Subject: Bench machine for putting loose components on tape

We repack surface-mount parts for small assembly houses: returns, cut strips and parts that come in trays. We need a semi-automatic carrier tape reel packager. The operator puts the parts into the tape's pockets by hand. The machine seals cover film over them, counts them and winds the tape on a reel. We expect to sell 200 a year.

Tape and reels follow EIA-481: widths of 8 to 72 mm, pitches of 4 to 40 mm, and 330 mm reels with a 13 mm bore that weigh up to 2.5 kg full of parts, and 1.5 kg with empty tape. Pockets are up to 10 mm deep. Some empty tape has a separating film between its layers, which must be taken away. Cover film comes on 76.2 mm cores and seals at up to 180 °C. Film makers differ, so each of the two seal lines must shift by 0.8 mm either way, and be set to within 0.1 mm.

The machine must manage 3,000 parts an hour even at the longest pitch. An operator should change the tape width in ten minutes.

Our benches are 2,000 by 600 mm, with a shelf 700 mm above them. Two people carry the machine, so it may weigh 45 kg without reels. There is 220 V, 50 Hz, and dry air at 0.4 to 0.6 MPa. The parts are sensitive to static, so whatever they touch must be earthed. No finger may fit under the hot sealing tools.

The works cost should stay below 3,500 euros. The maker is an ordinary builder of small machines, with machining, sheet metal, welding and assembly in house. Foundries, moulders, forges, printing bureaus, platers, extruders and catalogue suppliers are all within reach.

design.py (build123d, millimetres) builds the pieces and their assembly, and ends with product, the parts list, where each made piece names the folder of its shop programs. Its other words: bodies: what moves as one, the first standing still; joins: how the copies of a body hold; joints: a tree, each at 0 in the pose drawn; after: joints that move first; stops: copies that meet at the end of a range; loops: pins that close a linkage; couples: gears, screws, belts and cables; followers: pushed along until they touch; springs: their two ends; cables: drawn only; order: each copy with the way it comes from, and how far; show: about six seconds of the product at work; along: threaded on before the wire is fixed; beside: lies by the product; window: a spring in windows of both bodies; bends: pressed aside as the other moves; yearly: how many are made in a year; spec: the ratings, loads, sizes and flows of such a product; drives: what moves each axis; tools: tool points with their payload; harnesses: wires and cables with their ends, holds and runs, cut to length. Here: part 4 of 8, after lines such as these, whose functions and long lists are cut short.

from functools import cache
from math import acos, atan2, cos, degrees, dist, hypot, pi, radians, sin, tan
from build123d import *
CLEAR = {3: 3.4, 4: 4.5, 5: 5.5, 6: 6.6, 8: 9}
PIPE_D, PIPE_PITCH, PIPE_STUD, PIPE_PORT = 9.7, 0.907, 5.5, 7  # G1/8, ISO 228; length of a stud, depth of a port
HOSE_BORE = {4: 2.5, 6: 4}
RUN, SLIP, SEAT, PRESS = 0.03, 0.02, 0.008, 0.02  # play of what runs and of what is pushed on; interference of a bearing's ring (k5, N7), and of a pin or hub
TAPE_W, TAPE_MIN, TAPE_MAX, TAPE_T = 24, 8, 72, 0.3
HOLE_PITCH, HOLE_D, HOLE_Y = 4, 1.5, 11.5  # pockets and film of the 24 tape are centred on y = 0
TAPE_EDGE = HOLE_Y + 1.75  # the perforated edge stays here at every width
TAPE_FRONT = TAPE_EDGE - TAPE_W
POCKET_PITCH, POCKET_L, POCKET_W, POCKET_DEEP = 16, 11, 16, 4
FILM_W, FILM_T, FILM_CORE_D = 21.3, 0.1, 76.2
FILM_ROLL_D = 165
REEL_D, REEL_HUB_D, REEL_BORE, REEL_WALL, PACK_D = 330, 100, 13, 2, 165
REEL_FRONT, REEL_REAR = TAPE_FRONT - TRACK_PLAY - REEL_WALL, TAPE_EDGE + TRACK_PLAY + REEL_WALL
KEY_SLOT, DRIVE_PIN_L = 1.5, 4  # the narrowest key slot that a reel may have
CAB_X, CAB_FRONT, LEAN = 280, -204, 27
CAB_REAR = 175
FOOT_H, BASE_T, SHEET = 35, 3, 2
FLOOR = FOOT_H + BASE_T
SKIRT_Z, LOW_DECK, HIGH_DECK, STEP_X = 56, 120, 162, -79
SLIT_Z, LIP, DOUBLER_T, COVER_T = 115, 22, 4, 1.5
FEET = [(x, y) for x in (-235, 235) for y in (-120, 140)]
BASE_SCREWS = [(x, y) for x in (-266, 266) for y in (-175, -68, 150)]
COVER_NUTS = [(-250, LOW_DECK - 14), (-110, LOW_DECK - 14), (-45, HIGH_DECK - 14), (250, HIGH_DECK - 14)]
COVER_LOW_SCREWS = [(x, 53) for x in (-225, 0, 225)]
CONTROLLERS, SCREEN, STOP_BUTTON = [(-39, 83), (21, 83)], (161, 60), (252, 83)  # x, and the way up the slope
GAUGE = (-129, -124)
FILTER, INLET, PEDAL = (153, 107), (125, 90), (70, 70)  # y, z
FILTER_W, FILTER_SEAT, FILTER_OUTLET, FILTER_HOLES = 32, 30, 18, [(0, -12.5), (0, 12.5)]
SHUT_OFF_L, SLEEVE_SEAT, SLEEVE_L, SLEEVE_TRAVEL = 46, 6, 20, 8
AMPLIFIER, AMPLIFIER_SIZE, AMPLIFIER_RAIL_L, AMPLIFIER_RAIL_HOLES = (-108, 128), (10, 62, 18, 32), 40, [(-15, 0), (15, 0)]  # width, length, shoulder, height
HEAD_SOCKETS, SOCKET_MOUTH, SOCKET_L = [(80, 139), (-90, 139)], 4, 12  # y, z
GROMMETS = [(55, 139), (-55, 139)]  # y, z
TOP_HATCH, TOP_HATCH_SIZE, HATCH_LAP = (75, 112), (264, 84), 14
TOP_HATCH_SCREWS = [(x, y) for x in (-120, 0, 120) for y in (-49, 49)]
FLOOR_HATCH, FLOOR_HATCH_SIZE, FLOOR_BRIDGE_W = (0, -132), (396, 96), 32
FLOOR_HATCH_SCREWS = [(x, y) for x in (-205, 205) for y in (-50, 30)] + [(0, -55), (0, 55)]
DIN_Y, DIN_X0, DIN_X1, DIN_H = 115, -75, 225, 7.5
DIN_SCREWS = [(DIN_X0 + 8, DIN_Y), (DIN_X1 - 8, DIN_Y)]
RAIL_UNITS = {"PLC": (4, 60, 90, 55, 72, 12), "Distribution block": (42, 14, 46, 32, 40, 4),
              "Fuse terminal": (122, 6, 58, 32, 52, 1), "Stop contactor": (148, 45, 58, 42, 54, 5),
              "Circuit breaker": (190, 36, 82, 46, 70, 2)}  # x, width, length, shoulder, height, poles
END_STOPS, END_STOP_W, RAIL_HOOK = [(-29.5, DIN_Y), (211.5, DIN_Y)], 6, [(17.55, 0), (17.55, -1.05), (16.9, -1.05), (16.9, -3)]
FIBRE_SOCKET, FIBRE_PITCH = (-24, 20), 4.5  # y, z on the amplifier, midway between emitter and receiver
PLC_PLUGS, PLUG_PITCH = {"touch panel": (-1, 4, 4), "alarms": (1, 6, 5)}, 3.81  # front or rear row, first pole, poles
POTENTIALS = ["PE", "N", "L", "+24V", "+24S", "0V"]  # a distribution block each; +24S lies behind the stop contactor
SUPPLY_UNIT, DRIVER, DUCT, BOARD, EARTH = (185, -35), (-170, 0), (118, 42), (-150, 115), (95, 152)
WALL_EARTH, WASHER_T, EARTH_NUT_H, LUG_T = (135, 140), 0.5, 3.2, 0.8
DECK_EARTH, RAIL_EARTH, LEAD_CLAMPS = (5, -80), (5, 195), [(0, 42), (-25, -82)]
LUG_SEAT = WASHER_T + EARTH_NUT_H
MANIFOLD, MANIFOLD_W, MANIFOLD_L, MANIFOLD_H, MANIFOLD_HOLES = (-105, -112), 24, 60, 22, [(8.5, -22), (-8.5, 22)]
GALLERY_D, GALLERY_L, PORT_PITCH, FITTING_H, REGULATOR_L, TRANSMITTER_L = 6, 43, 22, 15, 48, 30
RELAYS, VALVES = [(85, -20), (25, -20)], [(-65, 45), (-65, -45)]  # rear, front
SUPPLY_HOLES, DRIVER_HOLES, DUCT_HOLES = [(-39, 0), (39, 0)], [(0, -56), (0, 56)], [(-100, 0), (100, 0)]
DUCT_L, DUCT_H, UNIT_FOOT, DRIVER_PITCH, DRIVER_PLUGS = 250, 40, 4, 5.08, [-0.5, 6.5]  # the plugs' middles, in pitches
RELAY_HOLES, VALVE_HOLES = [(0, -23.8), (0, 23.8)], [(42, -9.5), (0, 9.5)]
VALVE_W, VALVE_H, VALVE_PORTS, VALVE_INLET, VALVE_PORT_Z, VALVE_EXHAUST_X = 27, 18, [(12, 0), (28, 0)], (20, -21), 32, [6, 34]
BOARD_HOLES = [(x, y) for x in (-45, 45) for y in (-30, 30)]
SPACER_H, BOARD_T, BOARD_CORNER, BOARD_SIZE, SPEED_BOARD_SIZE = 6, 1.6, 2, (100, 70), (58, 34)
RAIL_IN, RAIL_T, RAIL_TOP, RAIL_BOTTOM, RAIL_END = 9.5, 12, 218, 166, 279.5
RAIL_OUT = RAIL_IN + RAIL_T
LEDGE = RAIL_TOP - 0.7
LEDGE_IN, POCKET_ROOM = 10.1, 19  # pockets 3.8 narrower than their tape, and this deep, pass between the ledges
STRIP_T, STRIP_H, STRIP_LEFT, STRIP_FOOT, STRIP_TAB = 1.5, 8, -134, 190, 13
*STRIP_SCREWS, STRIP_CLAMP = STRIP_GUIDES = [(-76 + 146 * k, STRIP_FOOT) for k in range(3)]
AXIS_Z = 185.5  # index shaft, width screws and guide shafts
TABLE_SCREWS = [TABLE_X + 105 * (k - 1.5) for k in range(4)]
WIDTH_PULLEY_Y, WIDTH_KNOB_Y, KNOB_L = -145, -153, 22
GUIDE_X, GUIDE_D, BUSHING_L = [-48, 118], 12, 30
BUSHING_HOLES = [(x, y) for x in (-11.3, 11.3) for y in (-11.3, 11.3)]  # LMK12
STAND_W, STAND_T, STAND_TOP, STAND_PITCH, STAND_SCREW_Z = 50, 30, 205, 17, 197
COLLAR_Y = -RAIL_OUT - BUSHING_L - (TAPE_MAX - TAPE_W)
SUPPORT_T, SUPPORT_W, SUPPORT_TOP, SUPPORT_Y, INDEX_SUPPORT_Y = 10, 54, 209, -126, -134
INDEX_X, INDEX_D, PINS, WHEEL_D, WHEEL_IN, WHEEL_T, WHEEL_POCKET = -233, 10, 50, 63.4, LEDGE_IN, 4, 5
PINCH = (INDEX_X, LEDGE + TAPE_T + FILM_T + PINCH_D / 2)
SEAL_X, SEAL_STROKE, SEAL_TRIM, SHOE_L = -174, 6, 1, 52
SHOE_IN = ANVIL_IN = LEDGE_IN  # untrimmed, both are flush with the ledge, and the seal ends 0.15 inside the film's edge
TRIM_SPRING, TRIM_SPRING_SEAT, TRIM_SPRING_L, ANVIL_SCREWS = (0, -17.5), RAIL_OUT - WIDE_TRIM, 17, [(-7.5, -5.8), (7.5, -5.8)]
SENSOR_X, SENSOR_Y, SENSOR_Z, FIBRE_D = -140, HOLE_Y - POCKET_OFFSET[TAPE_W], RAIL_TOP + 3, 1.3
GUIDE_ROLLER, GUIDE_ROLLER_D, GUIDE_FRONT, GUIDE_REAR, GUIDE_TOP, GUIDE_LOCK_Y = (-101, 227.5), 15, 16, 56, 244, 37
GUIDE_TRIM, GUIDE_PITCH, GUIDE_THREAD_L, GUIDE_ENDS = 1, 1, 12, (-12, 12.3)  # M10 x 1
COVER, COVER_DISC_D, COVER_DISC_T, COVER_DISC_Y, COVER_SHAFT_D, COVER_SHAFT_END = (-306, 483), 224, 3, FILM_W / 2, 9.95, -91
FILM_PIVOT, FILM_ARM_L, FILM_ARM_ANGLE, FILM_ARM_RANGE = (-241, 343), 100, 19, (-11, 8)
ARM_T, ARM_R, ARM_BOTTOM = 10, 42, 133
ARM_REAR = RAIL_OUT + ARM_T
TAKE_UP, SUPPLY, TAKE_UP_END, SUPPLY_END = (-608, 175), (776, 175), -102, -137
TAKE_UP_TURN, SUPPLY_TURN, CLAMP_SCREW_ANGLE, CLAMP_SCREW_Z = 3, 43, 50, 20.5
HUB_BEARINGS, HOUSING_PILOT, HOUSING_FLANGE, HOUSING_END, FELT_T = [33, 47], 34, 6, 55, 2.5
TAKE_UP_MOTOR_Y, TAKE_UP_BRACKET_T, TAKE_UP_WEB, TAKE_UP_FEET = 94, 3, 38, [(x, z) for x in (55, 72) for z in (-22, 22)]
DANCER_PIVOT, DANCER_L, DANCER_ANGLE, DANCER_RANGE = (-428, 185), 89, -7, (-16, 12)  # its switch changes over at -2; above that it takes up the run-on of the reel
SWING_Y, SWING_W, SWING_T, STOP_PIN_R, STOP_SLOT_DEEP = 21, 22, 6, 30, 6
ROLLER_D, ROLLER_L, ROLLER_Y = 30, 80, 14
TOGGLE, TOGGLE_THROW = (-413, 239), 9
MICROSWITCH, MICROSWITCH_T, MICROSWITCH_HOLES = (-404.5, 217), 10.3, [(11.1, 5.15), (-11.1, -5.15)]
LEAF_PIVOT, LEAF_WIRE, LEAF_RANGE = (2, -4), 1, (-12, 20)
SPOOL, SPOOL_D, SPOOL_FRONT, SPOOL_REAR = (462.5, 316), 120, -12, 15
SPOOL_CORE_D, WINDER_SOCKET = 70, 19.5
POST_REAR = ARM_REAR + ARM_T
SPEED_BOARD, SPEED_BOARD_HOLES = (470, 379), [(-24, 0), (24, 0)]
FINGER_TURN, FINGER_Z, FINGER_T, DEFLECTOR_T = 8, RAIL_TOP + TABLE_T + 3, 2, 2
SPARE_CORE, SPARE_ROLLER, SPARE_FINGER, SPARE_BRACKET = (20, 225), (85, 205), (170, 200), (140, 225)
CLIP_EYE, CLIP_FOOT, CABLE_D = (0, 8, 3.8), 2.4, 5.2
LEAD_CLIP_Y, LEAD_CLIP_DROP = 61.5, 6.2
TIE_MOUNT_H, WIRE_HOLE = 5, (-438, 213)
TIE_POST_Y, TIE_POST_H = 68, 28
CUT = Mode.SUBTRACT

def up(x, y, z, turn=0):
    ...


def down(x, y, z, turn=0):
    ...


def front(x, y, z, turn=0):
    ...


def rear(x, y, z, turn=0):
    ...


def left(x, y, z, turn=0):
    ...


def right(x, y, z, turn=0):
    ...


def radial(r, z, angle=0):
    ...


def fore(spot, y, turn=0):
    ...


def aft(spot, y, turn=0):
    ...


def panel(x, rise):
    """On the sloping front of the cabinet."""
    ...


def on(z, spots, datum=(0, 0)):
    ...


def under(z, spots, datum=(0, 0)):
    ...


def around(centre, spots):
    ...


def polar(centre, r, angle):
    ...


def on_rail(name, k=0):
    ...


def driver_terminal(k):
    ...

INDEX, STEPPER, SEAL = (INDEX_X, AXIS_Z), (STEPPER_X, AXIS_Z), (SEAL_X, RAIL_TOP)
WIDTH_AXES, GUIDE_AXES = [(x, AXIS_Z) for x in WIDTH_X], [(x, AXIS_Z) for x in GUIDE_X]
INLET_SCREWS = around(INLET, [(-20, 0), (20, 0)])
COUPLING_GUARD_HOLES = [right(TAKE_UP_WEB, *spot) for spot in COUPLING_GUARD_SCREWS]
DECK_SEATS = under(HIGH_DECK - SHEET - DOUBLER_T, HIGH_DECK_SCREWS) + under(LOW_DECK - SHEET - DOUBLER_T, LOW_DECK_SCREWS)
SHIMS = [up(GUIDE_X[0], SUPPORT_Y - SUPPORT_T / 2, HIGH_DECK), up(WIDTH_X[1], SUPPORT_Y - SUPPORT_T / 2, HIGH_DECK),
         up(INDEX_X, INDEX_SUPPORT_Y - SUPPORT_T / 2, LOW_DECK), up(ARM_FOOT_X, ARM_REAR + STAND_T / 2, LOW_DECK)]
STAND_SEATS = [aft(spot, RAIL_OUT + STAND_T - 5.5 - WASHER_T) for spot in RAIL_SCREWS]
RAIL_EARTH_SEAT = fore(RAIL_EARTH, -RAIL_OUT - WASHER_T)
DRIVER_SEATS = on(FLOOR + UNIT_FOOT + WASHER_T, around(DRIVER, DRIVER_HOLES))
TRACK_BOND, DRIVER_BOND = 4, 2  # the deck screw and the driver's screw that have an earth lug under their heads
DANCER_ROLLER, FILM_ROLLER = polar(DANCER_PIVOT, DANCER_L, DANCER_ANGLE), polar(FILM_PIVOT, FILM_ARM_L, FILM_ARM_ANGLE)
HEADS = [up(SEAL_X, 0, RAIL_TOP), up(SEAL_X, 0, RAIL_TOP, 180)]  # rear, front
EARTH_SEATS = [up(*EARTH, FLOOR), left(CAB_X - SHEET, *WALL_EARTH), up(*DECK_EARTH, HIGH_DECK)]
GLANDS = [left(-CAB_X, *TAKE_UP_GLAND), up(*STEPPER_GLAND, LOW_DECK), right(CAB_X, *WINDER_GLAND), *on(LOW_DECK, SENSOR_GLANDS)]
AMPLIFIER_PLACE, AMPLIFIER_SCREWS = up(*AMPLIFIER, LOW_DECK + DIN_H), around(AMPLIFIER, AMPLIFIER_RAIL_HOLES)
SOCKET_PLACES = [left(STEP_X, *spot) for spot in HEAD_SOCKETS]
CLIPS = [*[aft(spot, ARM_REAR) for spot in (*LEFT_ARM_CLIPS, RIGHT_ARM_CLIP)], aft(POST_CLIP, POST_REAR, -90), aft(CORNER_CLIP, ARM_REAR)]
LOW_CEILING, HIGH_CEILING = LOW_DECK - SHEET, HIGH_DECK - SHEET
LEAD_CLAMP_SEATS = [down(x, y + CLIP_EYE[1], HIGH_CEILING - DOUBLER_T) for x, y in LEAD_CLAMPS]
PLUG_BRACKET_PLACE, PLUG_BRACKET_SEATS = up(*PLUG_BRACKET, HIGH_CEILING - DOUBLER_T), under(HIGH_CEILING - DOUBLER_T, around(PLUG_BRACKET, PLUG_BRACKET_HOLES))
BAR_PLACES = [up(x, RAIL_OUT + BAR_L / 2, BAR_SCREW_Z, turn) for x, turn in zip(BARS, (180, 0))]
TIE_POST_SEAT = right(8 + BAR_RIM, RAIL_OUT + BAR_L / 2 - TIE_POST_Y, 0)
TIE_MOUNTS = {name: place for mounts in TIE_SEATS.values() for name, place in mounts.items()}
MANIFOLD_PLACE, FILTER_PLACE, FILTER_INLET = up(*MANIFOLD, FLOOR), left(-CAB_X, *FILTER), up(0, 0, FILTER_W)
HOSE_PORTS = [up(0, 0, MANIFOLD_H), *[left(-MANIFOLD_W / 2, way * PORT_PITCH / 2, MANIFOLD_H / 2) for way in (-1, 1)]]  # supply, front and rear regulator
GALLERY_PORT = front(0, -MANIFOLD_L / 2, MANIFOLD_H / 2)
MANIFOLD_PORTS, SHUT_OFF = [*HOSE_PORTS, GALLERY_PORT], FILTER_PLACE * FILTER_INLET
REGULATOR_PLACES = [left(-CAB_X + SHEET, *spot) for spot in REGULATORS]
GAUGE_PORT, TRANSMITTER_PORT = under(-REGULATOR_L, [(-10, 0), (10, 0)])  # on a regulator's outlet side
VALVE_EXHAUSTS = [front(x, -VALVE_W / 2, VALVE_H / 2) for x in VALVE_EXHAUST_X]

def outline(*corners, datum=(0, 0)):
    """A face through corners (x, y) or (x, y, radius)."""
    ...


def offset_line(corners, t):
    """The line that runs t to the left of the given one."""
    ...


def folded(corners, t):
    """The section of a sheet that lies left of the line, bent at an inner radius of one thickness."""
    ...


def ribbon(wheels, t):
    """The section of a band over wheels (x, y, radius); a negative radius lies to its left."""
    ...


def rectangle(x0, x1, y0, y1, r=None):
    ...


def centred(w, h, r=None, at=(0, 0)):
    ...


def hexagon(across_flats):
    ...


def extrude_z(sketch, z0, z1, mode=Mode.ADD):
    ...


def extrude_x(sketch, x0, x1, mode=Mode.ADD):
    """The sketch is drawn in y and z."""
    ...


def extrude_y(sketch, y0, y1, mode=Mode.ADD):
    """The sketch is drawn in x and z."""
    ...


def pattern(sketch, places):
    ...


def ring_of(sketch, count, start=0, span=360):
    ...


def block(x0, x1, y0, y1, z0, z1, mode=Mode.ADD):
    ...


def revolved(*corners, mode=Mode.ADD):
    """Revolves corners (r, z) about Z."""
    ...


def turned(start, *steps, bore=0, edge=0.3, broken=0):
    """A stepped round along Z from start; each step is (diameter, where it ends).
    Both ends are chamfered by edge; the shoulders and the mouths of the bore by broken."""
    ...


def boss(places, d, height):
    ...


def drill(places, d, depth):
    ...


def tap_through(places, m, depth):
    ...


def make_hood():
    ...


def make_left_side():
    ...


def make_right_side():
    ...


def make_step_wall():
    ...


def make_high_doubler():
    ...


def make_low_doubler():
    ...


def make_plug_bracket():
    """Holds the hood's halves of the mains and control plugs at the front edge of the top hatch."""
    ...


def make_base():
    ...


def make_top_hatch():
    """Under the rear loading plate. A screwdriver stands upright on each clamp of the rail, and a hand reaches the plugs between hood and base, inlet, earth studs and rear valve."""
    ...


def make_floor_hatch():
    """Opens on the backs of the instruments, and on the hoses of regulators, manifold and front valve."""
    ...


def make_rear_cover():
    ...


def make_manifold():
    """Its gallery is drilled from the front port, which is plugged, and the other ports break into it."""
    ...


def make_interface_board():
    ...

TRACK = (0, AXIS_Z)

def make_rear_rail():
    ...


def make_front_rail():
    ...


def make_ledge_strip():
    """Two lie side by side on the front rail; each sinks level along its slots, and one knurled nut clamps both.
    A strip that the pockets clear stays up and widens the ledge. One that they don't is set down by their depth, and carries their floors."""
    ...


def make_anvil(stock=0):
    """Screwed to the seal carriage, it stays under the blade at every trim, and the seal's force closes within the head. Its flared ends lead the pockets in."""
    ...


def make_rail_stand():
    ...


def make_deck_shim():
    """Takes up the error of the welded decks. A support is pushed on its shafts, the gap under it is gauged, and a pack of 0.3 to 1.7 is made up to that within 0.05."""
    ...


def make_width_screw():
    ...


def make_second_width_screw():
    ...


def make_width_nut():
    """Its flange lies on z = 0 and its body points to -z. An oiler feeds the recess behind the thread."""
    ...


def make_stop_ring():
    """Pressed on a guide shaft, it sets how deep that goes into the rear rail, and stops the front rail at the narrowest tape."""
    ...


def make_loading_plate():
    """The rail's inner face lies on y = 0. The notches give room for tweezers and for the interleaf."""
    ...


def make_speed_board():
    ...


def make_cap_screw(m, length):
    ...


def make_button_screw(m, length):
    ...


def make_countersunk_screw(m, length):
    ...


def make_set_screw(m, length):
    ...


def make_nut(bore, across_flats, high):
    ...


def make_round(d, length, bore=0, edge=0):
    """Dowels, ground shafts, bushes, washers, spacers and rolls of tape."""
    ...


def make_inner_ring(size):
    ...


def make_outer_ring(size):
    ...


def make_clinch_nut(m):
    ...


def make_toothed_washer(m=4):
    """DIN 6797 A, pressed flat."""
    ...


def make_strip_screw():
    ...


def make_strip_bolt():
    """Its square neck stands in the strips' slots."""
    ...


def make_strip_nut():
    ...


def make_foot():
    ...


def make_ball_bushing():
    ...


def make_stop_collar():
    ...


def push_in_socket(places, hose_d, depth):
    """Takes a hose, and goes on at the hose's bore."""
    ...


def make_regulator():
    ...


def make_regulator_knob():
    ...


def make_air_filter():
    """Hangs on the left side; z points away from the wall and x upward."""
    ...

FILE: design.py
def make_shut_off_valve():
    """A web parts its two bores; each has a cross hole under the sleeve."""
    with BuildPart() as stem:
        turned(-PIPE_STUD, (PIPE_D, 0), (12, SLEEVE_SEAT + SLEEVE_L + SLEEVE_TRAVEL), (15, SHUT_OFF_L))
        extrude_z(hexagon(14), 0, SLEEVE_SEAT)
        drill(under(-PIPE_STUD, [(0, 0)]), HOSE_BORE[6], PIPE_STUD + 14.5)
        push_in_socket(on(SHUT_OFF_L, [(0, 0)]), 6, SHUT_OFF_L - 17.5)
        drill([radial(6, z) for z in (12, 20)], 3.5, 12)
    return stem.part


def make_shut_off_sleeve():
    """Its groove joins the cross holes. Pulled back, it shuts the supply and vents the machine."""
    with BuildPart() as sleeve:
        turned(0, (22, 3), (20, SLEEVE_L - 3), (22, SLEEVE_L), bore=12 + 2 * RUN)
        drill(on(SLEEVE_L - 3.5, [(0, 0)]), 17, SLEEVE_L - 7)
    return sleeve.part


def make_gauge():
    with BuildPart() as gauge:
        turned(-12, (PIPE_D, 0), (47, 11), edge=0.5)
    return gauge.part


def make_gauge_bezel():
    with BuildPart() as bezel:
        revolved((20, 11), (24, 11), (24, 15, 2), (20, 15))
    return bezel.part


def make_gauge_dial():
    with BuildPart() as dial:
        turned(11, (40, 12), edge=0)
        extrude_z(ring_of(centred(3, 0.7, at=(16.5, 0)), 11, -45, 297), 11.7, 12, CUT)
    return dial.part


def make_gauge_needle():
    with BuildPart() as needle:
        turned(12, (5, 13), edge=0)
        extrude_z(outline((-16, -0.3), (7, -1.5), (7, 1.5), (-16, 0.3)), 12.4, 13)
    return needle.part


def make_gauge_fitting():
    with BuildPart() as fitting:
        extrude_z(hexagon(14), 0, 14)
        boss(on(14, [(0, 0)]), 11, 10)
        tap_through(under(0, [(0, 0)]), PIPE_D, 11)
        push_in_socket(on(24, [(0, 0)]), 4, 14)
    return fitting.part


def make_push_in_fitting(hose_d):
    with BuildPart() as fitting:
        turned(-PIPE_STUD, (PIPE_D, 0), (hose_d + 6, FITTING_H - 3), (hose_d + 2, FITTING_H - 1.5), (hose_d + 5, FITTING_H))
        extrude_z(hexagon(13), 0, 6)
        push_in_socket(on(FITTING_H, [(0, 0)]), hose_d, FITTING_H + PIPE_STUD)
    return fitting.part

def make_pressure_transmitter():
    with BuildPart() as transmitter:
        turned(-PIPE_STUD, (PIPE_D, 7), (17, TRANSMITTER_L), edge=0.6)
        extrude_z(hexagon(14), 0, 7)
        drill(under(-PIPE_STUD, [(0, 0)]), 3, 12)
    return transmitter.part


def make_port_plug():
    with BuildPart() as plug:
        turned(-PIPE_STUD, (PIPE_D, 0), (14, 3))
        extrude_z(hexagon(5), -1, 3, CUT)
    return plug.part


def make_valve():
    """Its ways lie as they do at rest: the inlet feeds the port that lifts the shoe, and the other port is vented."""
    spool = VALVE_H / 2
    with BuildPart() as valve:
        block(-10, 50, -VALVE_W / 2, VALVE_W / 2, 0, VALVE_H)
        extrude_x(rectangle(-11, 11, 0, 22, 2), -55, -10)
        boss(on(VALVE_H, VALVE_PORTS) + [front(VALVE_INLET[0], -VALVE_W / 2, spool)], 10, VALVE_PORT_Z - VALVE_H)
        boss(on(3, [VALVE_INLET]), 11, VALVE_PORT_Z - 3)
        push_in_socket(on(VALVE_PORT_Z, VALVE_PORTS), 4, VALVE_PORT_Z - spool)
        push_in_socket(on(VALVE_PORT_Z, [VALVE_INLET]), 6, VALVE_PORT_Z - spool)
        drill([rear(VALVE_INLET[0], 0, spool)], 5, 3 - VALVE_INLET[1])
        tap_through(VALVE_EXHAUSTS, 5, 4.5)
        drill(VALVE_EXHAUSTS, 3, VALVE_W / 2)
        for (port, _), other in zip(VALVE_PORTS, (VALVE_INLET[0], VALVE_EXHAUST_X[1])):
            drill([right(other + 3, 0, spool)], 7, other - port + 6)
        drill(on(VALVE_H, VALVE_HOLES), CLEAR[3], VALVE_H)
    return valve.part


def make_silencer():
    with BuildPart() as silencer:
        revolved((1.5, -4), (2.5, -4), (2.5, 3), (3.5, 3), (2.5, 12, 1), (0, 12), (0, 10), (1.5, 10))
        extrude_z(hexagon(8), 0, 3)
        drill(on(3, [(0, 0)]), 3, 3)
    return silencer.part


# ======== Bought electrics
def make_controller():
    with BuildPart() as unit:
        extrude_z(centred(48, 48, 3), 0, 5)
        chamfer(unit.edges().group_by(Axis.Z)[-1], 0.8)
        extrude_z(centred(44.8, 44.8, 1), -60, 0)
        extrude_z(centred(42, 31, 1, (0, 6)), 4.4, 5, CUT)
        extrude_z(pattern(centred(6, 5, 1), [Pos(8.4 * k, -15) for k in range(-2, 3)]), 5, 5.5)
        block(-22, 22, -19.3, -18.7, 4.6, 5, CUT)  # the seam under the keys
        drill(under(-60, [(x + side, y) for x in (-12, 12) for side in (-3.5, 3.5) for y in (-15, 0, 15)]), 2.8, 4)  # terminals
        extrude_z(pattern(centred(2, 2), [Pos(5 * k, y) for k in range(-3, 4) for y in (-22.4, 22.4)]), -50, -25, CUT)  # vents
    return unit.part


def make_pane(w, h, t):
    with BuildPart() as pane:
        extrude_z(centred(w, h, 1), 0, t)
    return pane.part


def make_panel_clip(w, h):
    with BuildPart() as clip:
        extrude_z(centred(w + 6, h + 4, 2), -10, 0)
        extrude_z(centred(w, h, 1), -10, 0, CUT)
    return clip.part


def make_touch_panel():
    with BuildPart() as unit:
        extrude_z(centred(129, 103, 4), 0, 5)
        chamfer(unit.edges().group_by(Axis.Z)[-1], 1.5)
        extrude_z(centred(118.4, 92.4, 1), -30, 0)
        extrude_z(centred(122, 96, 2), 4.7, 5, CUT)  # the bed of the front foil
        extrude_z(centred(110, 71, 1, (0, 3.5)), 3.5, 5, CUT)
        extrude_z(centred(98, 57, 1, (0, 3.5)), 2.5, 5, CUT)
        drill(on(5, [(27, 45)]), 2.5, 0.8)  # the status lamp
    return unit.part


def make_stop_switch():
    with BuildPart() as switch:
        turned(-32, (14, -12), (16, 0), (18.5, 5), edge=0.5)
        drill(on(5, [(0, 0)]), 10.1, 12)
    return switch.part


def make_stop_button():
    with BuildPart() as button:
        revolved((0, -4), (5, -4), (5, 8), (8, 8), (8, 12, 1.5), (0, 12))
    return button.part


def make_toggle_switch():
    with BuildPart() as switch:
        block(-4, 4, -6.5, 6.5, -15, -3)
        turned(-3, (6, 6), bore=4.2, edge=0)
        boss([right(-2.5, 0, 4)], 1, 5)
    return switch.part


def make_toggle_lever():
    with BuildPart() as lever:
        turned(-1.5, (2.4, 10))
        drill([right(2, 0, 0)], 1.06, 4)
    return lever.part


def make_toggle_cap():
    with BuildPart() as cap:
        revolved((1.2, 4), (2.2, 4), (3, 17, 2), (0, 17), (0, 10), (1.2, 10))
    return cap.part


def make_microswitch():
    with BuildPart() as switch:
        extrude_z(centred(28, 16, 2.5), 0, MICROSWITCH_T)
        extrude_z(pattern(centred(8, 0.6), [Pos(-18, y) for y in (-2.5, 3.5)]), 2.8, 7.6)
        drill(on(MICROSWITCH_T, MICROSWITCH_HOLES), 3.2, MICROSWITCH_T)
        drill(on(MICROSWITCH_T, [LEAF_PIVOT]), 3 + 2 * RUN, 5)
    return switch.part


def make_switch_leaf():
    """A wire on the switch's spindle, whose cranked end lies on the dancer."""
    x, y = polar(polar(DANCER_PIVOT, 62, DANCER_ANGLE), SWING_W / 2 + LEAF_WIRE / 2, DANCER_ANGLE + 90)
    tip, face = (x - MICROSWITCH[0], y - MICROSWITCH[1]), MICROSWITCH_T + 0.7 + LEAF_WIRE
    with BuildPart() as leaf:
        boss(on(MICROSWITCH_T - 5, [LEAF_PIVOT]), 3, face - MICROSWITCH_T + 5)
        extrude_z(folded(offset_line([LEAF_PIVOT, (24, LEAF_PIVOT[1]), tip], -LEAF_WIRE / 2), LEAF_WIRE), face - LEAF_WIRE, face)
        boss(on(face - 6, [tip]), LEAF_WIRE + 0.02, 6)
    return leaf.part


def make_proximity_switch():
    with BuildPart() as switch:
        turned(0, (5, 26))
        extrude_z(hexagon(8), ARM_T, ARM_T + 3)
    return switch.part


def make_potentiometer():
    with BuildPart() as pot:
        turned(-11, (17, -2), (7, 4))
        block(-7, 7, -14, -6, -5, -3.5)
        drill(on(4, [(0, 0)]), 6.05, 10)
    return pot.part


def make_dial_knob():
    with BuildPart() as knob:
        revolved((7, 0), (12.5, 0), (12.5, 2.5), (10.5, 3.5), (9.5, 14, 1.5), (0, 14), (0, 11.5), (3, 11.5), (3, 4), (7, 4))
        block(-0.4, 0.4, 3, 10, 13.6, 14, CUT)
    return knob.part


def make_rocker_switch():
    with BuildPart() as switch:
        extrude_z(centred(15, 21, 1), 0, 2)
        extrude_z(centred(12.8, 19, 1.5), -14, 0)
        extrude_x(outline((-9.5, -8), (9.5, -8), (10.1, -2), (-10.1, -2)), -2, 2)
        block(-5.3, 5.3, -8.3, 8.3, -3, 2, CUT)
        boss([right(-6, 0, 0.5)], 1.5, 12)
    return switch.part


def make_rocker():
    with BuildPart() as rocker:
        extrude_x(outline((-7, -1.5), (7, -1.5), (7, 5), (0, 3.5, 12), (-7, 5)), -5.2, 5.2)
        drill([right(6, 0, 0)], 1.56, 12)
    return rocker.part


def make_mains_inlet():
    with BuildPart() as inlet:
        extrude_z(centred(58, 48, 6), 0, 3)
        block(-23.7, 23.7, -13.7, 13.7, -26, 0)
        extrude_z(outline((-21, -12), (-9, -12), (-4.5, -7.5), (-4.5, 7.5), (-9, 12), (-21, 12)), -14, 3, CUT)  # IEC 60320 C14
        extrude_z(pattern(centred(4, 2), [Pos(-15, -7), Pos(-15, 7), Pos(-11, 0)]), -14, -1)
        block(-2, 7, -12, 12, 3, 4)
        block(10, 22, -9, 9, 3, 7)
        drill(on(3, [(0, -20), (0, 20)]), CLEAR[3], 3)
    return inlet.part


def make_pedal_socket():
    with BuildPart() as socket:
        turned(-12, (16, 0), (19, 2), (16, 8))
        drill(on(8, [(0, 0)]), 13, 10)
        boss(on(-2, [(-3, 0), (3, 0)]), 2, 7)
    return socket.part


def make_gland(bore):
    with BuildPart() as gland:
        extrude_z(hexagon(15), 0, 3.5)
        revolved((0, -8), (6, -8), (6, 5.5), (8.4, 5.5), (8.4, 16), (6, 22), (0, 22))
        drill(on(22, [(0, 0)]), bore, 30)
    return gland.part


def make_head_socket():
    """Female, so that no live pin stands free while a head is unplugged."""
    with BuildPart() as socket:
        turned(-SOCKET_L, (16, 0))
        extrude_z(hexagon(18), 0, SOCKET_MOUTH)
        revolved((4.1, SOCKET_MOUTH - 9), (6, SOCKET_MOUTH - 9), (6, SOCKET_MOUTH), (4.1, SOCKET_MOUTH), mode=CUT)  # M12, M-coded, IEC 61076-2-111
        drill(on(SOCKET_MOUTH, [(0, 0), *[polar((0, 0), 2.7, 72 * k) for k in range(5)]]), 1, 8)
    return socket.part


def make_grommet():
    with BuildPart() as grommet:
        turned(-2, (25, 0), (22, SHEET), (25, SHEET + 2), bore=11.5, edge=0.6)
        drill([down(0, 0, -2), up(0, 0, SHEET + 2)], 18, 2.5)
    return grommet.part


def make_cable_clip():
    eye = CLIP_EYE[1:]
    with BuildPart() as clip:
        block(-4.5, 4.5, -4.5, eye[0], 0, CLIP_FOOT)
        boss([right(-4.5, *eye)], 2 * eye[1], 9)
        drill([right(4.5, *eye)], CABLE_D, 9)
        drill(on(CLIP_FOOT, [(0, 0)]), CLEAR[3], CLIP_FOOT)
    return clip.part


def make_lead_clip():
    """One eye grips the thermocouple's tail along y, the other the heater's leads along x."""
    with BuildPart() as clip:
        boss([rear(0, -2.5, 0)], 8, 5)
        boss([right(-2.5, 0, -LEAD_CLIP_DROP)], 5.2, 5)
        drill([rear(0, 2.5, 0)], 7, 5)
        drill([right(2.5, 0, -LEAD_CLIP_DROP)], 4.2, 5)
        block(-1.5, 1.5, -3, 3, 0, 5, CUT)
    return clip.part


def tie_bridge(top):
    block(-5, 5, -3, 3, top - TIE_MOUNT_H, top)
    block(-2.5, 2.5, -3, 3, top - 3.5, top - 1.5, CUT)


def make_tie_mount():
    with BuildPart() as mount:
        extrude_z(centred(19, 19, 2), 0, 1.5)
        tie_bridge(TIE_MOUNT_H)
    return mount.part


def make_tie_post():
    """Holds the fibres in line with their amplifier."""
    with BuildPart() as post:
        turned(-4, (3, 0), (5.5, TIE_POST_H - TIE_MOUNT_H + 1))
        tie_bridge(TIE_POST_H)
    return post.part


def make_din_rail(x0, x1, holes):
    with BuildPart() as rail:
        extrude_x(outline((-17.5, 7.5), (-17.5, 6.5), (-13.5, 6.5), (-13.5, 0), (13.5, 0), (13.5, 6.5), (17.5, 6.5), (17.5, 7.5),
                          (12.5, 7.5), (12.5, 1), (-12.5, 1), (-12.5, 7.5)), x0, x1)  # EN 60715, 35 x 7.5
        drill([up(x, 0, 1) for x, _ in holes], CLEAR[4], 1)
    return rail.part


def make_rail_unit(width, length, shoulder, high, poles):
    """A unit that clips on the 35 rail, with a row of terminals on each shoulder."""
    a, b = length / 2, length / 2 - 14
    half = [*RAIL_HOOK, (a, -3), (a, shoulder), (b, shoulder), (b, high)]
    with BuildPart() as unit:
        extrude_x(outline(*half, *[(-y, z) for y, z in half[::-1]]), -width / 2, width / 2)
        drill(on(shoulder, [((k + 0.5) * width / poles - width / 2, y) for k in range(poles) for y in (7 - a, a - 7)]), 2.8, 4)
    return unit.part


def plc_socket(name):
    (way, first, count), (_, width, length, shoulder, _, ways) = PLC_PLUGS[name], RAIL_UNITS["PLC"]
    return Pos((first - 1 + count / 2) * width / ways - width / 2, way * (length / 2 - 7), shoulder)


def make_plc():
    case = make_rail_unit(*RAIL_UNITS["PLC"][1:])
    with BuildPart() as unit:
        add(case)
        for name, (_, _, count) in PLC_PLUGS.items():
            with Locations(plc_socket(name)):
                Box(count * PLUG_PITCH + 1, 11.2, 12, mode=CUT)
    return unit.part


def make_fibre_amplifier():
    """It stands in the open behind the track, display and keys up, and is taught there for each part. The two fibres enter its front end, and the lead leaves at the rear."""
    width, length, shoulder, high = AMPLIFIER_SIZE
    near, far = FIBRE_SOCKET[0], FIBRE_SOCKET[0] + length
    with BuildPart() as unit:
        extrude_x(outline(*RAIL_HOOK, (far, -3), (far, shoulder), (far - 6, shoulder), (far - 6, high, 2), (near, high, 2), (near, -3),
                          *[(-y, z) for y, z in RAIL_HOOK[::-1]]), -width / 2, width / 2)
        extrude_z(centred(width - 3, 24, 1), high - 0.5, high, CUT)
        extrude_z(pattern(centred(5, 4, 1), on(0, [(0, -18), (0, 17), (0, 24)])), high, high + 0.8)
        drill([front(0, FIBRE_SOCKET[0], FIBRE_SOCKET[1] + way * FIBRE_PITCH / 2) for way in (-1, 1)], FIBRE_D, 12)
    return unit.part


def make_power_supply():
    with BuildPart() as unit:
        block(-64.5, 64.5, -48.5, 48.5, 0, 30)
        block(50.5, 64.5, -47, 48.5, 16, 30, CUT)
        drill(on(16, [(57.5, 9.5 * k) for k in range(-3, 4)]), 6, 2)
        drill(under(0, SUPPLY_HOLES), 3, 4)
        extrude_z(pattern(centred(3, 34), [Pos(8 * k - 6, y) for k in range(-6, 7) for y in (-22, 22)]), 29, 30, CUT)
    return unit.part


def make_stepper_driver():
    with BuildPart() as unit:
        block(-37.5, 37.5, -60, 60, 0, UNIT_FOOT)
        block(-27, 37.5, -51, 51, UNIT_FOOT, 34)
        drill(on(UNIT_FOOT, DRIVER_HOLES), CLEAR[4], UNIT_FOOT)
        extrude_z(pattern(centred(4, 102), [Pos(6 * k, 0) for k in range(6)]), 26, 34, CUT)
        extrude_x(pattern(centred(6 * DRIVER_PITCH, 8), [Pos(DRIVER_PITCH * k, 14) for k in DRIVER_PLUGS]), -27, -20, CUT)
    return unit.part


def make_driver_plug():
    """Six screw terminals; the wires enter at x = 0."""
    ways = [DRIVER_PITCH * (k - 2.5) for k in range(6)]
    with BuildPart() as plug:
        extrude_y(outline((0, -4), (17.5, -4), (17.5, 4), (10.5, 4), (10.5, 11), (2, 11), (0, 5)), -3 * DRIVER_PITCH, 3 * DRIVER_PITCH)
        drill([left(0, y, 0) for y in ways], 2.8, 4)
        drill(on(11, [(6, y) for y in ways]), 3.8, 3)
    return plug.part


def make_solid_state_relay():
    with BuildPart() as unit:
        block(-22.5, 22.5, -29, 29, 0, 23)
        extrude_z(pattern(centred(10, 12, 3), [Pos(x, y * 1.05) for x, y in RELAY_HOLES]), UNIT_FOOT, 23, CUT)
        drill(on(UNIT_FOOT, RELAY_HOLES), CLEAR[4], UNIT_FOOT)
        drill(on(23, [(x, y) for x in (-14, 14) for y in (-22, 22)]), 9, 4)
    return unit.part


def make_wire_duct():
    """Its neck, under a bead, takes the lips of the lid."""
    wall = [(11, 2), (11, 33), (9.3, 35), (9.3, DUCT_H), (11.3, DUCT_H), (11.3, DUCT_H - 1.5), (10.6, DUCT_H - 1.5), (10.6, 36), (12.5, 34), (12.5, 0)]
    with BuildPart() as duct:
        extrude_x(outline(*wall, *[(-y, z) for y, z in wall[::-1]]), -DUCT_L / 2, DUCT_L / 2)
        extrude_z(pattern(centred(8, 30), [Pos(12.5 * k, 0) for k in range(-9, 10)]), 10, DUCT_H, CUT)
        drill(on(2, DUCT_HOLES), CLEAR[4], 2)
    return duct.part


def make_duct_lid():
    lip = [(11.4, 0), (11.4, -1.6), (10.8, -1.6), (11.6, -3.5), (12.5, -3.5), (12.5, 1.2)]
    with BuildPart() as lid:
        extrude_x(outline(*lip, *[(-y, z) for y, z in lip[::-1]]), -DUCT_L / 2, DUCT_L / 2)
    return lid.part


# ======== What the machine works on
def make_reel():
    width, seam = REEL_REAR - REEL_FRONT, REEL_HUB_D / 2 - 3
    with BuildSketch() as window:
        Circle(126)
        Circle(REEL_HUB_D / 2 + 0.5, mode=CUT)
        Polygon((0, 0), polar((0, 0), 200, -30), polar((0, 0), 200, 30), align=None, mode=Mode.INTERSECT)
        fillet(window.vertices(), 11)
    with BuildSketch() as field:
        Circle(142)
        Circle(REEL_HUB_D / 2 - 2, mode=CUT)
        Polygon((0, 0), polar((0, 0), 200, -32), polar((0, 0), 200, 32), align=None, mode=Mode.INTERSECT)
        fillet(field.vertices(), 8)
    with BuildPart() as reel:
        turned(0, (REEL_D, REEL_WALL), (REEL_HUB_D, width - REEL_WALL), (REEL_D, width), bore=REEL_BORE, edge=0.5)
        extrude_z(ring_of(window.sketch, 3), 0, width, CUT)
        extrude_z(ring_of(field.sketch, 3), 0, 0.4, CUT)
        extrude_z(ring_of(field.sketch, 3), width - 0.4, width, CUT)
        for z in (0, width - 0.4):
            revolved((seam, z), (seam + 2.5, z), (seam + 2.5, z + 0.4), (seam, z + 0.4), mode=CUT)  # the seam round the hub
        extrude_z(ring_of(rectangle(5, 10.1, -KEY_SLOT / 2, KEY_SLOT / 2), 3, 60), 0, width, CUT)
        dimples = [polar((0, 0), 33, 90 + 120 * k) for k in range(3)]
        drill(under(0, dimples) + on(width, dimples), 19, 6)
    return reel.part


def make_carrier_tape():
    pitch_r = LEDGE - AXIS_Z
    wheels = [(*TAKE_UP, REEL_HUB_D / 2), (*DANCER_ROLLER, -ROLLER_D / 2 - TAPE_T), (*INDEX, pitch_r), (515, LEDGE + 400, -400), (*SUPPLY, PACK_D / 2)]
    pockets = [Pos(INDEX_X + 10 + POCKET_PITCH * k, 0) for k in range(46)]
    with BuildPart() as tape:
        extrude_y(ribbon(wheels, TAPE_T), TAPE_FRONT, TAPE_EDGE)
        extrude_z(pattern(centred(POCKET_L + 2 * TAPE_T, POCKET_W + 2 * TAPE_T), pockets), LEDGE - POCKET_DEEP, LEDGE)
        extrude_z(pattern(centred(POCKET_L, POCKET_W), pockets), LEDGE + TAPE_T - POCKET_DEEP, LEDGE + TAPE_T, CUT)
        drill(on(RAIL_TOP, [(INDEX_X + HOLE_PITCH * k, HOLE_Y) for k in range(186)])
              + [Pos(INDEX_X, HOLE_Y, AXIS_Z) * Rot(0, -360 * k / PINS, 0) * Pos(0, 0, pitch_r + 0.7) for k in range(1, 5)], HOLE_D, 1)
    return tape.part


def make_cover_film():
    """It runs straight from the guide roller to the end of the last seal, which has moved on by one pocket."""
    top = LEDGE + TAPE_T
    wheels = [(INDEX_X, top, 0), (SEAL_X + SHOE_L / 2 - POCKET_PITCH, top + 60, -60), (*GUIDE_ROLLER, -GUIDE_ROLLER_D / 2 - FILM_T),
              (*FILM_ROLLER, -ROLLER_D / 2 - FILM_T), (*COVER, FILM_ROLL_D / 2)]
    with BuildPart() as film:
        extrude_y(ribbon(wheels, FILM_T), -FILM_W / 2, FILM_W / 2)
    return film.part


def make_interleaf():
    wheels = [(TABLE_SCREWS[3] - 3, FINGER_Z + FINGER_T, 0), (272, FINGER_Z + FINGER_T + 300, -300), (*SPOOL, -SPOOL_CORE_D / 2 - FILM_T)]
    with BuildPart() as film:
        extrude_y(ribbon(wheels, FILM_T), -FILM_W / 2, FILM_W / 2)
    return film.part


if __name__ == "__main__":
    cap, button, sunk, grub = cache(make_cap_screw), cache(make_button_screw), cache(make_countersunk_screw), cache(make_set_screw)
    inner_ring, outer_ring, plain = cache(make_inner_ring), cache(make_outer_ring), cache(make_round)
    copies = lambda piece, places: [place * piece for place in places]
    in_heads = lambda places: [head * place for head in HEADS for place in places]
    over_lug = lambda seats, bond: [seat * Pos(0, 0, LUG_T * (k == bond)) for k, seat in enumerate(seats, 1)]
    rail_unit = lambda name, count=1: copies(make_rail_unit(*RAIL_UNITS[name][1:]), [on_rail(name, k) for k in range(count)])
    reel, loading_plate = make_reel(), make_loading_plate()
    hubs = lambda y: [aft(TAKE_UP, y, TAKE_UP_TURN), aft(SUPPLY, y, SUPPLY_TURN)]
    take_up, supply = hubs(0)
    gearmotors = [fore(TAKE_UP, TAKE_UP_MOTOR_Y), fore(SPOOL, POST_REAR)]
    rollers = [fore(DANCER_ROLLER, ROLLER_Y), fore(FILM_ROLLER, ROLLER_Y)]
    swing_arms = [fore(DANCER_PIVOT, SWING_Y, DANCER_ANGLE), fore(FILM_PIVOT, SWING_Y, FILM_ARM_ANGLE)]
    gauge, screen, behind = up(*GAUGE, LOW_DECK), panel(*SCREEN), down(0, 0, -SHEET)
    width_bearings = [fore(axis, y) for axis in WIDTH_AXES for y in (RAIL_IN + 6, SUPPORT_Y)]
    index_bearings = [fore(INDEX, RAIL_OUT), fore(INDEX, INDEX_SUPPORT_Y)]
    hub_bearings = [hub * Pos(0, 0, y) for hub in hubs(0) for y in HUB_BEARINGS]
    roller_bearings = [roller * Pos(0, 0, z) for roller in rollers for z in (0, ROLLER_L - 5)]
    spare_roller = down(*SPARE_ROLLER, GUIDE_ENDS[1])
    guide_bearings, spare_bearings = ([roller * down(0, 0, GUIDE_ENDS[1]), roller * up(0, 0, GUIDE_ENDS[0])] for roller in (aft(GUIDE_ROLLER, 0), spare_roller))
    knobs = [fore(WIDTH_AXES[0], WIDTH_KNOB_Y), fore(INDEX, INDEX_SUPPORT_Y - 11)]
    toggle = fore(TOGGLE, RAIL_OUT - 4) * Rot(TOGGLE_THROW, 0, 0)
    earth_washers = [seat * Pos(0, 0, z) for seat in EARTH_SEATS for z in (0, LUG_SEAT + LUG_T)]
    driver_washers = on(FLOOR + UNIT_FOOT, around(DRIVER, DRIVER_HOLES))  # they bite through the coat and earth the driver's case
    cover_washers = [aft(spot, CAB_REAR + COVER_T) for spot in COVER_LOW_SCREWS]  # these earth the rear cover to the base
    hatch_washers = on(HIGH_DECK + COVER_T, around(TOP_HATCH, TOP_HATCH_SCREWS)) + under(FOOT_H - COVER_T, around(FLOOR_HATCH, FLOOR_HATCH_SCREWS))
    pinch_rollers = [aft(PINCH, HOLE_Y), fore(PINCH, -HOLE_Y)]

    assembly = Compound(children=[
        make_hood(),  # Hood-1
        Pos(-CAB_X, 0, 0) * make_left_side(),  # Left side-1
        Pos(CAB_X, 0, 0) * make_right_side(),  # Right side-1
        Pos(STEP_X, 0, 0) * make_step_wall(),  # Step wall-1
        Pos(0, 0, HIGH_DECK - SHEET - DOUBLER_T) * make_high_doubler(),  # High doubler-1
        Pos(0, 0, LOW_DECK - SHEET - DOUBLER_T) * make_low_doubler(),  # Low doubler-1
        *copies(make_clinch_nut(4), on(FLOOR + SHEET, BASE_SCREWS) + [fore(spot, CAB_REAR - SHEET) for spot in COVER_NUTS]
                + under(HIGH_CEILING, around(TOP_HATCH, TOP_HATCH_SCREWS)) + under(LOW_CEILING, AMPLIFIER_SCREWS)),  # Clinch nut
        *copies(make_clinch_nut(3), [FILTER_PLACE * Pos(*spot) * behind for spot in FILTER_HOLES] + [right(CAB_X, *spot) * behind for spot in INLET_SCREWS]
                + [aft(TAKE_UP, ARM_REAR) * hole * down(0, 0, -COVER_T) for hole in COUPLING_GUARD_HOLES]),  # Small clinch nut
        *copies(make_clinch_nut(6), on(FLOOR, FEET)),  # Foot nut
        Pos(0, 0, FOOT_H) * make_base(),  # Base-1
        *copies(button(4, 8), under(FOOT_H, BASE_SCREWS)),  # Base screw
        *copies(make_foot(), on(0, FEET)),  # Foot
        front(0, CAB_REAR + COVER_T, 0) * make_rear_cover(),  # Rear cover-1
        *copies(button(4, 6), [aft(spot, CAB_REAR + COVER_T) for spot in COVER_NUTS] + [washer * Pos(0, 0, WASHER_T) for washer in cover_washers]),  # Rear cover screw
        Pos(*TOP_HATCH, HIGH_DECK) * make_top_hatch(),  # Top hatch-1
        Pos(*FLOOR_HATCH, FOOT_H - COVER_T) * make_floor_hatch(),  # Floor hatch-1
        *copies(make_toothed_washer(), hatch_washers),  # Hatch washer
        *copies(button(4, 6), [washer * Pos(0, 0, WASHER_T) for washer in hatch_washers]),  # Hatch screw
        *copies(make_grommet(), [right(STEP_X, *spot) for spot in GROMMETS]),  # Grommet
        *copies(make_gland(5.8), GLANDS[:3]),  # Gland
        *copies(make_gland(3.5), GLANDS[3:]),  # Sensor gland
        *copies(make_nut(12, 18, 6), [gland * behind for gland in GLANDS]),  # Gland nut
        *copies(make_head_socket(), SOCKET_PLACES),  # Head socket
        *copies(make_nut(16, 19, 3), [place * behind for place in SOCKET_PLACES]),  # Socket nut
        *copies(make_tie_mount(), TIE_MOUNTS.values()),  # Tie mount
        BAR_PLACES[0] * TIE_POST_SEAT * make_tie_post(),  # Tie post-1
        PLUG_BRACKET_PLACE * make_plug_bracket(),  # Plug bracket-1
        *copies(button(3, 5), [seat * Pos(0, 0, COVER_T) for seat in PLUG_BRACKET_SEATS]),  # Plug bracket screw
        *copies(make_cable_clip(), CLIPS + LEAD_CLAMP_SEATS),  # Cable clip
        *copies(button(3, 8), [clip * Pos(0, 0, CLIP_FOOT) for clip in CLIPS]),  # Clip screw
        *copies(plain(7, WASHER_T, 3.2), [seat * Pos(0, 0, CLIP_FOOT) for seat in LEAD_CLAMP_SEATS]),  # Lead clamp washer
        *copies(button(3, 6), [seat * Pos(0, 0, CLIP_FOOT + WASHER_T) for seat in LEAD_CLAMP_SEATS]),  # Lead clamp screw

        *copies(make_controller(), [panel(*spot) for spot in CONTROLLERS]),  # Temperature controller
        *copies(make_pane(42, 31, 0.6), [panel(*spot) * Pos(0, 6, 4.4) for spot in CONTROLLERS]),  # Controller display
        *copies(make_panel_clip(44.8, 44.8), [panel(*spot) * Pos(0, 0, -SHEET) for spot in CONTROLLERS]),  # Controller clip
        screen * make_touch_panel(),  # Touch panel-1
        screen * Pos(0, 3.5, 2.5) * make_pane(98, 57, 1),  # Touch display-1
        screen * Pos(0, 0, -SHEET) * make_panel_clip(118.4, 92.4),  # Touch panel clip-1
        panel(*STOP_BUTTON) * make_stop_switch(),  # Stop switch-1
        panel(*STOP_BUTTON) * make_stop_button(),  # Stop button-1
        right(CAB_X, *PEDAL) * make_pedal_socket(),  # Pedal socket-1
        *copies(make_nut(16, 19, 3), [panel(*STOP_BUTTON) * behind, right(CAB_X, *PEDAL) * behind]),  # Panel nut
        right(CAB_X, *INLET) * make_mains_inlet(),  # Mains inlet-1
        *copies(button(3, 8), [right(CAB_X + 3, *spot) for spot in INLET_SCREWS]),  # Inlet screw

        gauge * make_gauge(),  # Gauge-1
        gauge * make_gauge_bezel(),  # Gauge bezel-1
        gauge * make_gauge_dial(),  # Gauge dial-1
        gauge * make_gauge_needle(),  # Gauge needle-1
        gauge * Pos(0, 0, 13.5) * plain(40, 1),  # Gauge glass-1
        gauge * behind * make_gauge_fitting(),  # Gauge fitting-1
        *copies(make_regulator(), REGULATOR_PLACES),  # Regulator
        *copies(make_regulator_knob(), [place * Pos(0, 0, 9.1) for place in REGULATOR_PLACES]),  # Regulator knob
        *copies(make_nut(30, 34, 5), [place * Pos(0, 0, SHEET) for place in REGULATOR_PLACES]),  # Regulator nut
        FILTER_PLACE * make_air_filter(),  # Air filter-1
        *copies(cap(3, 35), [FILTER_PLACE * place for place in on(FILTER_SEAT, FILTER_HOLES)]),  # Filter screw
        SHUT_OFF * make_shut_off_valve(),  # Shut-off valve-1
        SHUT_OFF * Pos(0, 0, SLEEVE_SEAT) * make_shut_off_sleeve(),  # Shut-off sleeve-1
        *copies(make_valve(), on(FLOOR, VALVES)),  # Solenoid valve
        *copies(cap(3, 22), on(FLOOR + VALVE_H, [spot for valve in VALVES for spot in around(valve, VALVE_HOLES)])),  # Valve screw
        *copies(make_silencer(), [valve * port for valve in on(FLOOR, VALVES) for port in VALVE_EXHAUSTS]),  # Silencer

        MANIFOLD_PLACE * make_manifold(),  # Manifold-1
        *copies(cap(3, 25), on(FLOOR + MANIFOLD_H, around(MANIFOLD, MANIFOLD_HOLES))),  # Manifold screw
        *copies(make_push_in_fitting(6), [MANIFOLD_PLACE * port for port in HOSE_PORTS]),  # Hose fitting
        REGULATOR_PLACES[0] * GAUGE_PORT * make_push_in_fitting(4),  # Small hose fitting-1
        *copies(make_port_plug(), [MANIFOLD_PLACE * GALLERY_PORT, REGULATOR_PLACES[1] * GAUGE_PORT]),  # Port plug
        *copies(make_pressure_transmitter(), [place * TRANSMITTER_PORT for place in REGULATOR_PLACES]),  # Pressure transmitter

        Pos(0, DIN_Y, FLOOR) * make_din_rail(DIN_X0, DIN_X1, DIN_SCREWS),  # DIN rail-1
        Pos(*AMPLIFIER, LOW_DECK) * make_din_rail(-AMPLIFIER_RAIL_L / 2, AMPLIFIER_RAIL_L / 2, AMPLIFIER_RAIL_HOLES),  # Amplifier rail-1
        *copies(button(4, 6), on(FLOOR + 1, DIN_SCREWS) + on(FLOOR + 2, around(DUCT, DUCT_HOLES)) + on(LOW_DECK + 1, AMPLIFIER_SCREWS)),  # Rail and duct screw
        AMPLIFIER_PLACE * make_fibre_amplifier(),  # Fibre amplifier-1
        on_rail("PLC") * make_plc(),  # PLC-1
        *rail_unit("Distribution block", len(POTENTIALS)),  # Distribution block
        *rail_unit("Fuse terminal"),  # Fuse terminal
        *rail_unit("Stop contactor"),  # Stop contactor
        *rail_unit("Circuit breaker"),  # Circuit breaker
        *copies(make_rail_unit(END_STOP_W, 46, 20, 30, 1), on(FLOOR + DIN_H, END_STOPS)
                + [AMPLIFIER_PLACE * Pos(way * (AMPLIFIER_SIZE[0] + END_STOP_W) / 2, 0) for way in (-1, 1)]),  # Rail end stop
        Pos(*SUPPLY_UNIT, FLOOR) * make_power_supply(),  # Power supply-1
        *copies(button(3, 6), under(FOOT_H, around(SUPPLY_UNIT, SUPPLY_HOLES))),  # Power supply screw
        Pos(*DRIVER, FLOOR) * make_stepper_driver(),  # Stepper driver-1
        *copies(make_driver_plug(), [driver_terminal(k) for k in DRIVER_PLUGS]),  # Driver plug
        *copies(make_solid_state_relay(), on(FLOOR, RELAYS)),  # Solid-state relay
        *copies(button(4, 10), over_lug(DRIVER_SEATS, DRIVER_BOND)),  # Driver screw
        *copies(button(4, 8), on(FLOOR + UNIT_FOOT, [spot for relay in RELAYS for spot in around(relay, RELAY_HOLES)])),  # Unit screw
        Pos(*DUCT, FLOOR) * make_wire_duct(),  # Wire duct-1
        Pos(*DUCT, FLOOR + DUCT_H) * make_duct_lid(),  # Duct lid-1
        Pos(*BOARD, FLOOR + SPACER_H) * make_interface_board(),  # Interface board-1
        aft(SPEED_BOARD, POST_REAR + SPACER_H) * make_speed_board(),  # Speed board-1
        *copies(plain(6, SPACER_H, 3.2), on(FLOOR, around(BOARD, BOARD_HOLES)) + [aft(spot, POST_REAR) for spot in around(SPEED_BOARD, SPEED_BOARD_HOLES)]),  # Board spacer
        *copies(cap(3, 12), on(FLOOR + SPACER_H + BOARD_T, around(BOARD, BOARD_HOLES))
                + [aft(spot, POST_REAR + SPACER_H + BOARD_T) for spot in around(SPEED_BOARD, SPEED_BOARD_HOLES)]),  # Board screw
        *copies(plain(4, 12), [up(*EARTH, FOOT_H), left(CAB_X, *WALL_EARTH), up(*DECK_EARTH, HIGH_CEILING)]),  # Earth stud
        *copies(make_toothed_washer(), earth_washers + driver_washers + cover_washers + [fore(RAIL_EARTH, -RAIL_OUT)]),  # Earth washer
        *copies(make_nut(4, 7, EARTH_NUT_H), [washer * Pos(0, 0, WASHER_T) for washer in earth_washers]),  # Earth nut
        RAIL_EARTH_SEAT * Pos(0, 0, LUG_T) * button(4, 10),  # Rail earth screw-1

        *copies(make_rail_stand(), [fore(axis, RAIL_OUT + STAND_T) for axis in GUIDE_AXES]),  # Rail stand
        *copies(cap(5, 16), over_lug(DECK_SEATS, TRACK_BOND)),  # Deck screw
        *copies(make_deck_shim(), SHIMS),  # Deck shim
        fore(TRACK, RAIL_OUT) * make_rear_rail(),  # Rear rail-1
        fore(TRACK, -RAIL_IN) * make_front_rail(),  # Front rail-1
        *copies(make_toothed_washer(5), STAND_SEATS),  # Stand washer
        *copies(cap(5, 35), [seat * Pos(0, 0, WASHER_T) for seat in STAND_SEATS]),  # Stand screw
        *copies(make_ledge_strip(), [Pos(-drop, 0, -drop) * fore(TRACK, k * STRIP_T - LEDGE_IN) for k, drop in enumerate((0, POCKET_DEEP), 1)]),  # Ledge strip
        *copies(make_strip_screw(), [aft(spot, -LEDGE_IN) for spot in STRIP_SCREWS]),  # Strip screw
        aft(STRIP_CLAMP, 2 * STRIP_T - LEDGE_IN, 45) * make_strip_bolt(),  # Strip bolt-1
        fore(STRIP_CLAMP, -RAIL_OUT) * make_strip_nut(),  # Strip nut-1
        *copies(make_anvil(), in_heads([Pos(0, ANVIL_IN, 0)])),  # Anvil
        *copies(sunk(3, 20), in_heads([fore(spot, ANVIL_IN) for spot in ANVIL_SCREWS])),  # Anvil screw
        aft(GUIDE_AXES[0], SUPPORT_Y - 6) * plain(GUIDE_D, 180, edge=0.5),  # Long guide shaft-1
        aft(GUIDE_AXES[1], COLLAR_Y - 8.5) * plain(GUIDE_D, 160, edge=0.5),  # Short guide shaft-1
        *copies(grub(5, 10), on(AXIS_Z + GUIDE_D / 2 + 10, [(x, RAIL_OUT + STAND_T / 2) for x in GUIDE_X])),  # Guide set screw
        *copies(make_stop_ring(), [fore(axis, RAIL_IN) for axis in GUIDE_AXES]),  # Stop ring
        *copies(make_stop_collar(), [fore(axis, COLLAR_Y) for axis in GUIDE_AXES]),  # Stop collar
        *copies(grub(4, 5), on(AXIS_Z + GUIDE_D / 2 + 5, [(x, COLLAR_Y - 4) for x in GUIDE_X])),  # Collar set screw
        *copies(make_ball_bushing(), [fore(axis, -RAIL_OUT) for axis in GUIDE_AXES]),  # Ball bushing
        *copies(cap(4, 16), [fore(spot, -RAIL_OUT - 6) for axis in GUIDE_AXES for spot in around(axis, BUSHING_HOLES)]),  # Bushing screw
        aft(WIDTH_AXES[0], 0) * make_width_screw(),  # Width screw-1
        aft(WIDTH_AXES[1], 0) * make_second_width_screw(),  # Second width screw-1
        *copies(make_width_nut(), [aft(axis, -RAIL_OUT) for axis in WIDTH_AXES]),  # Width nut
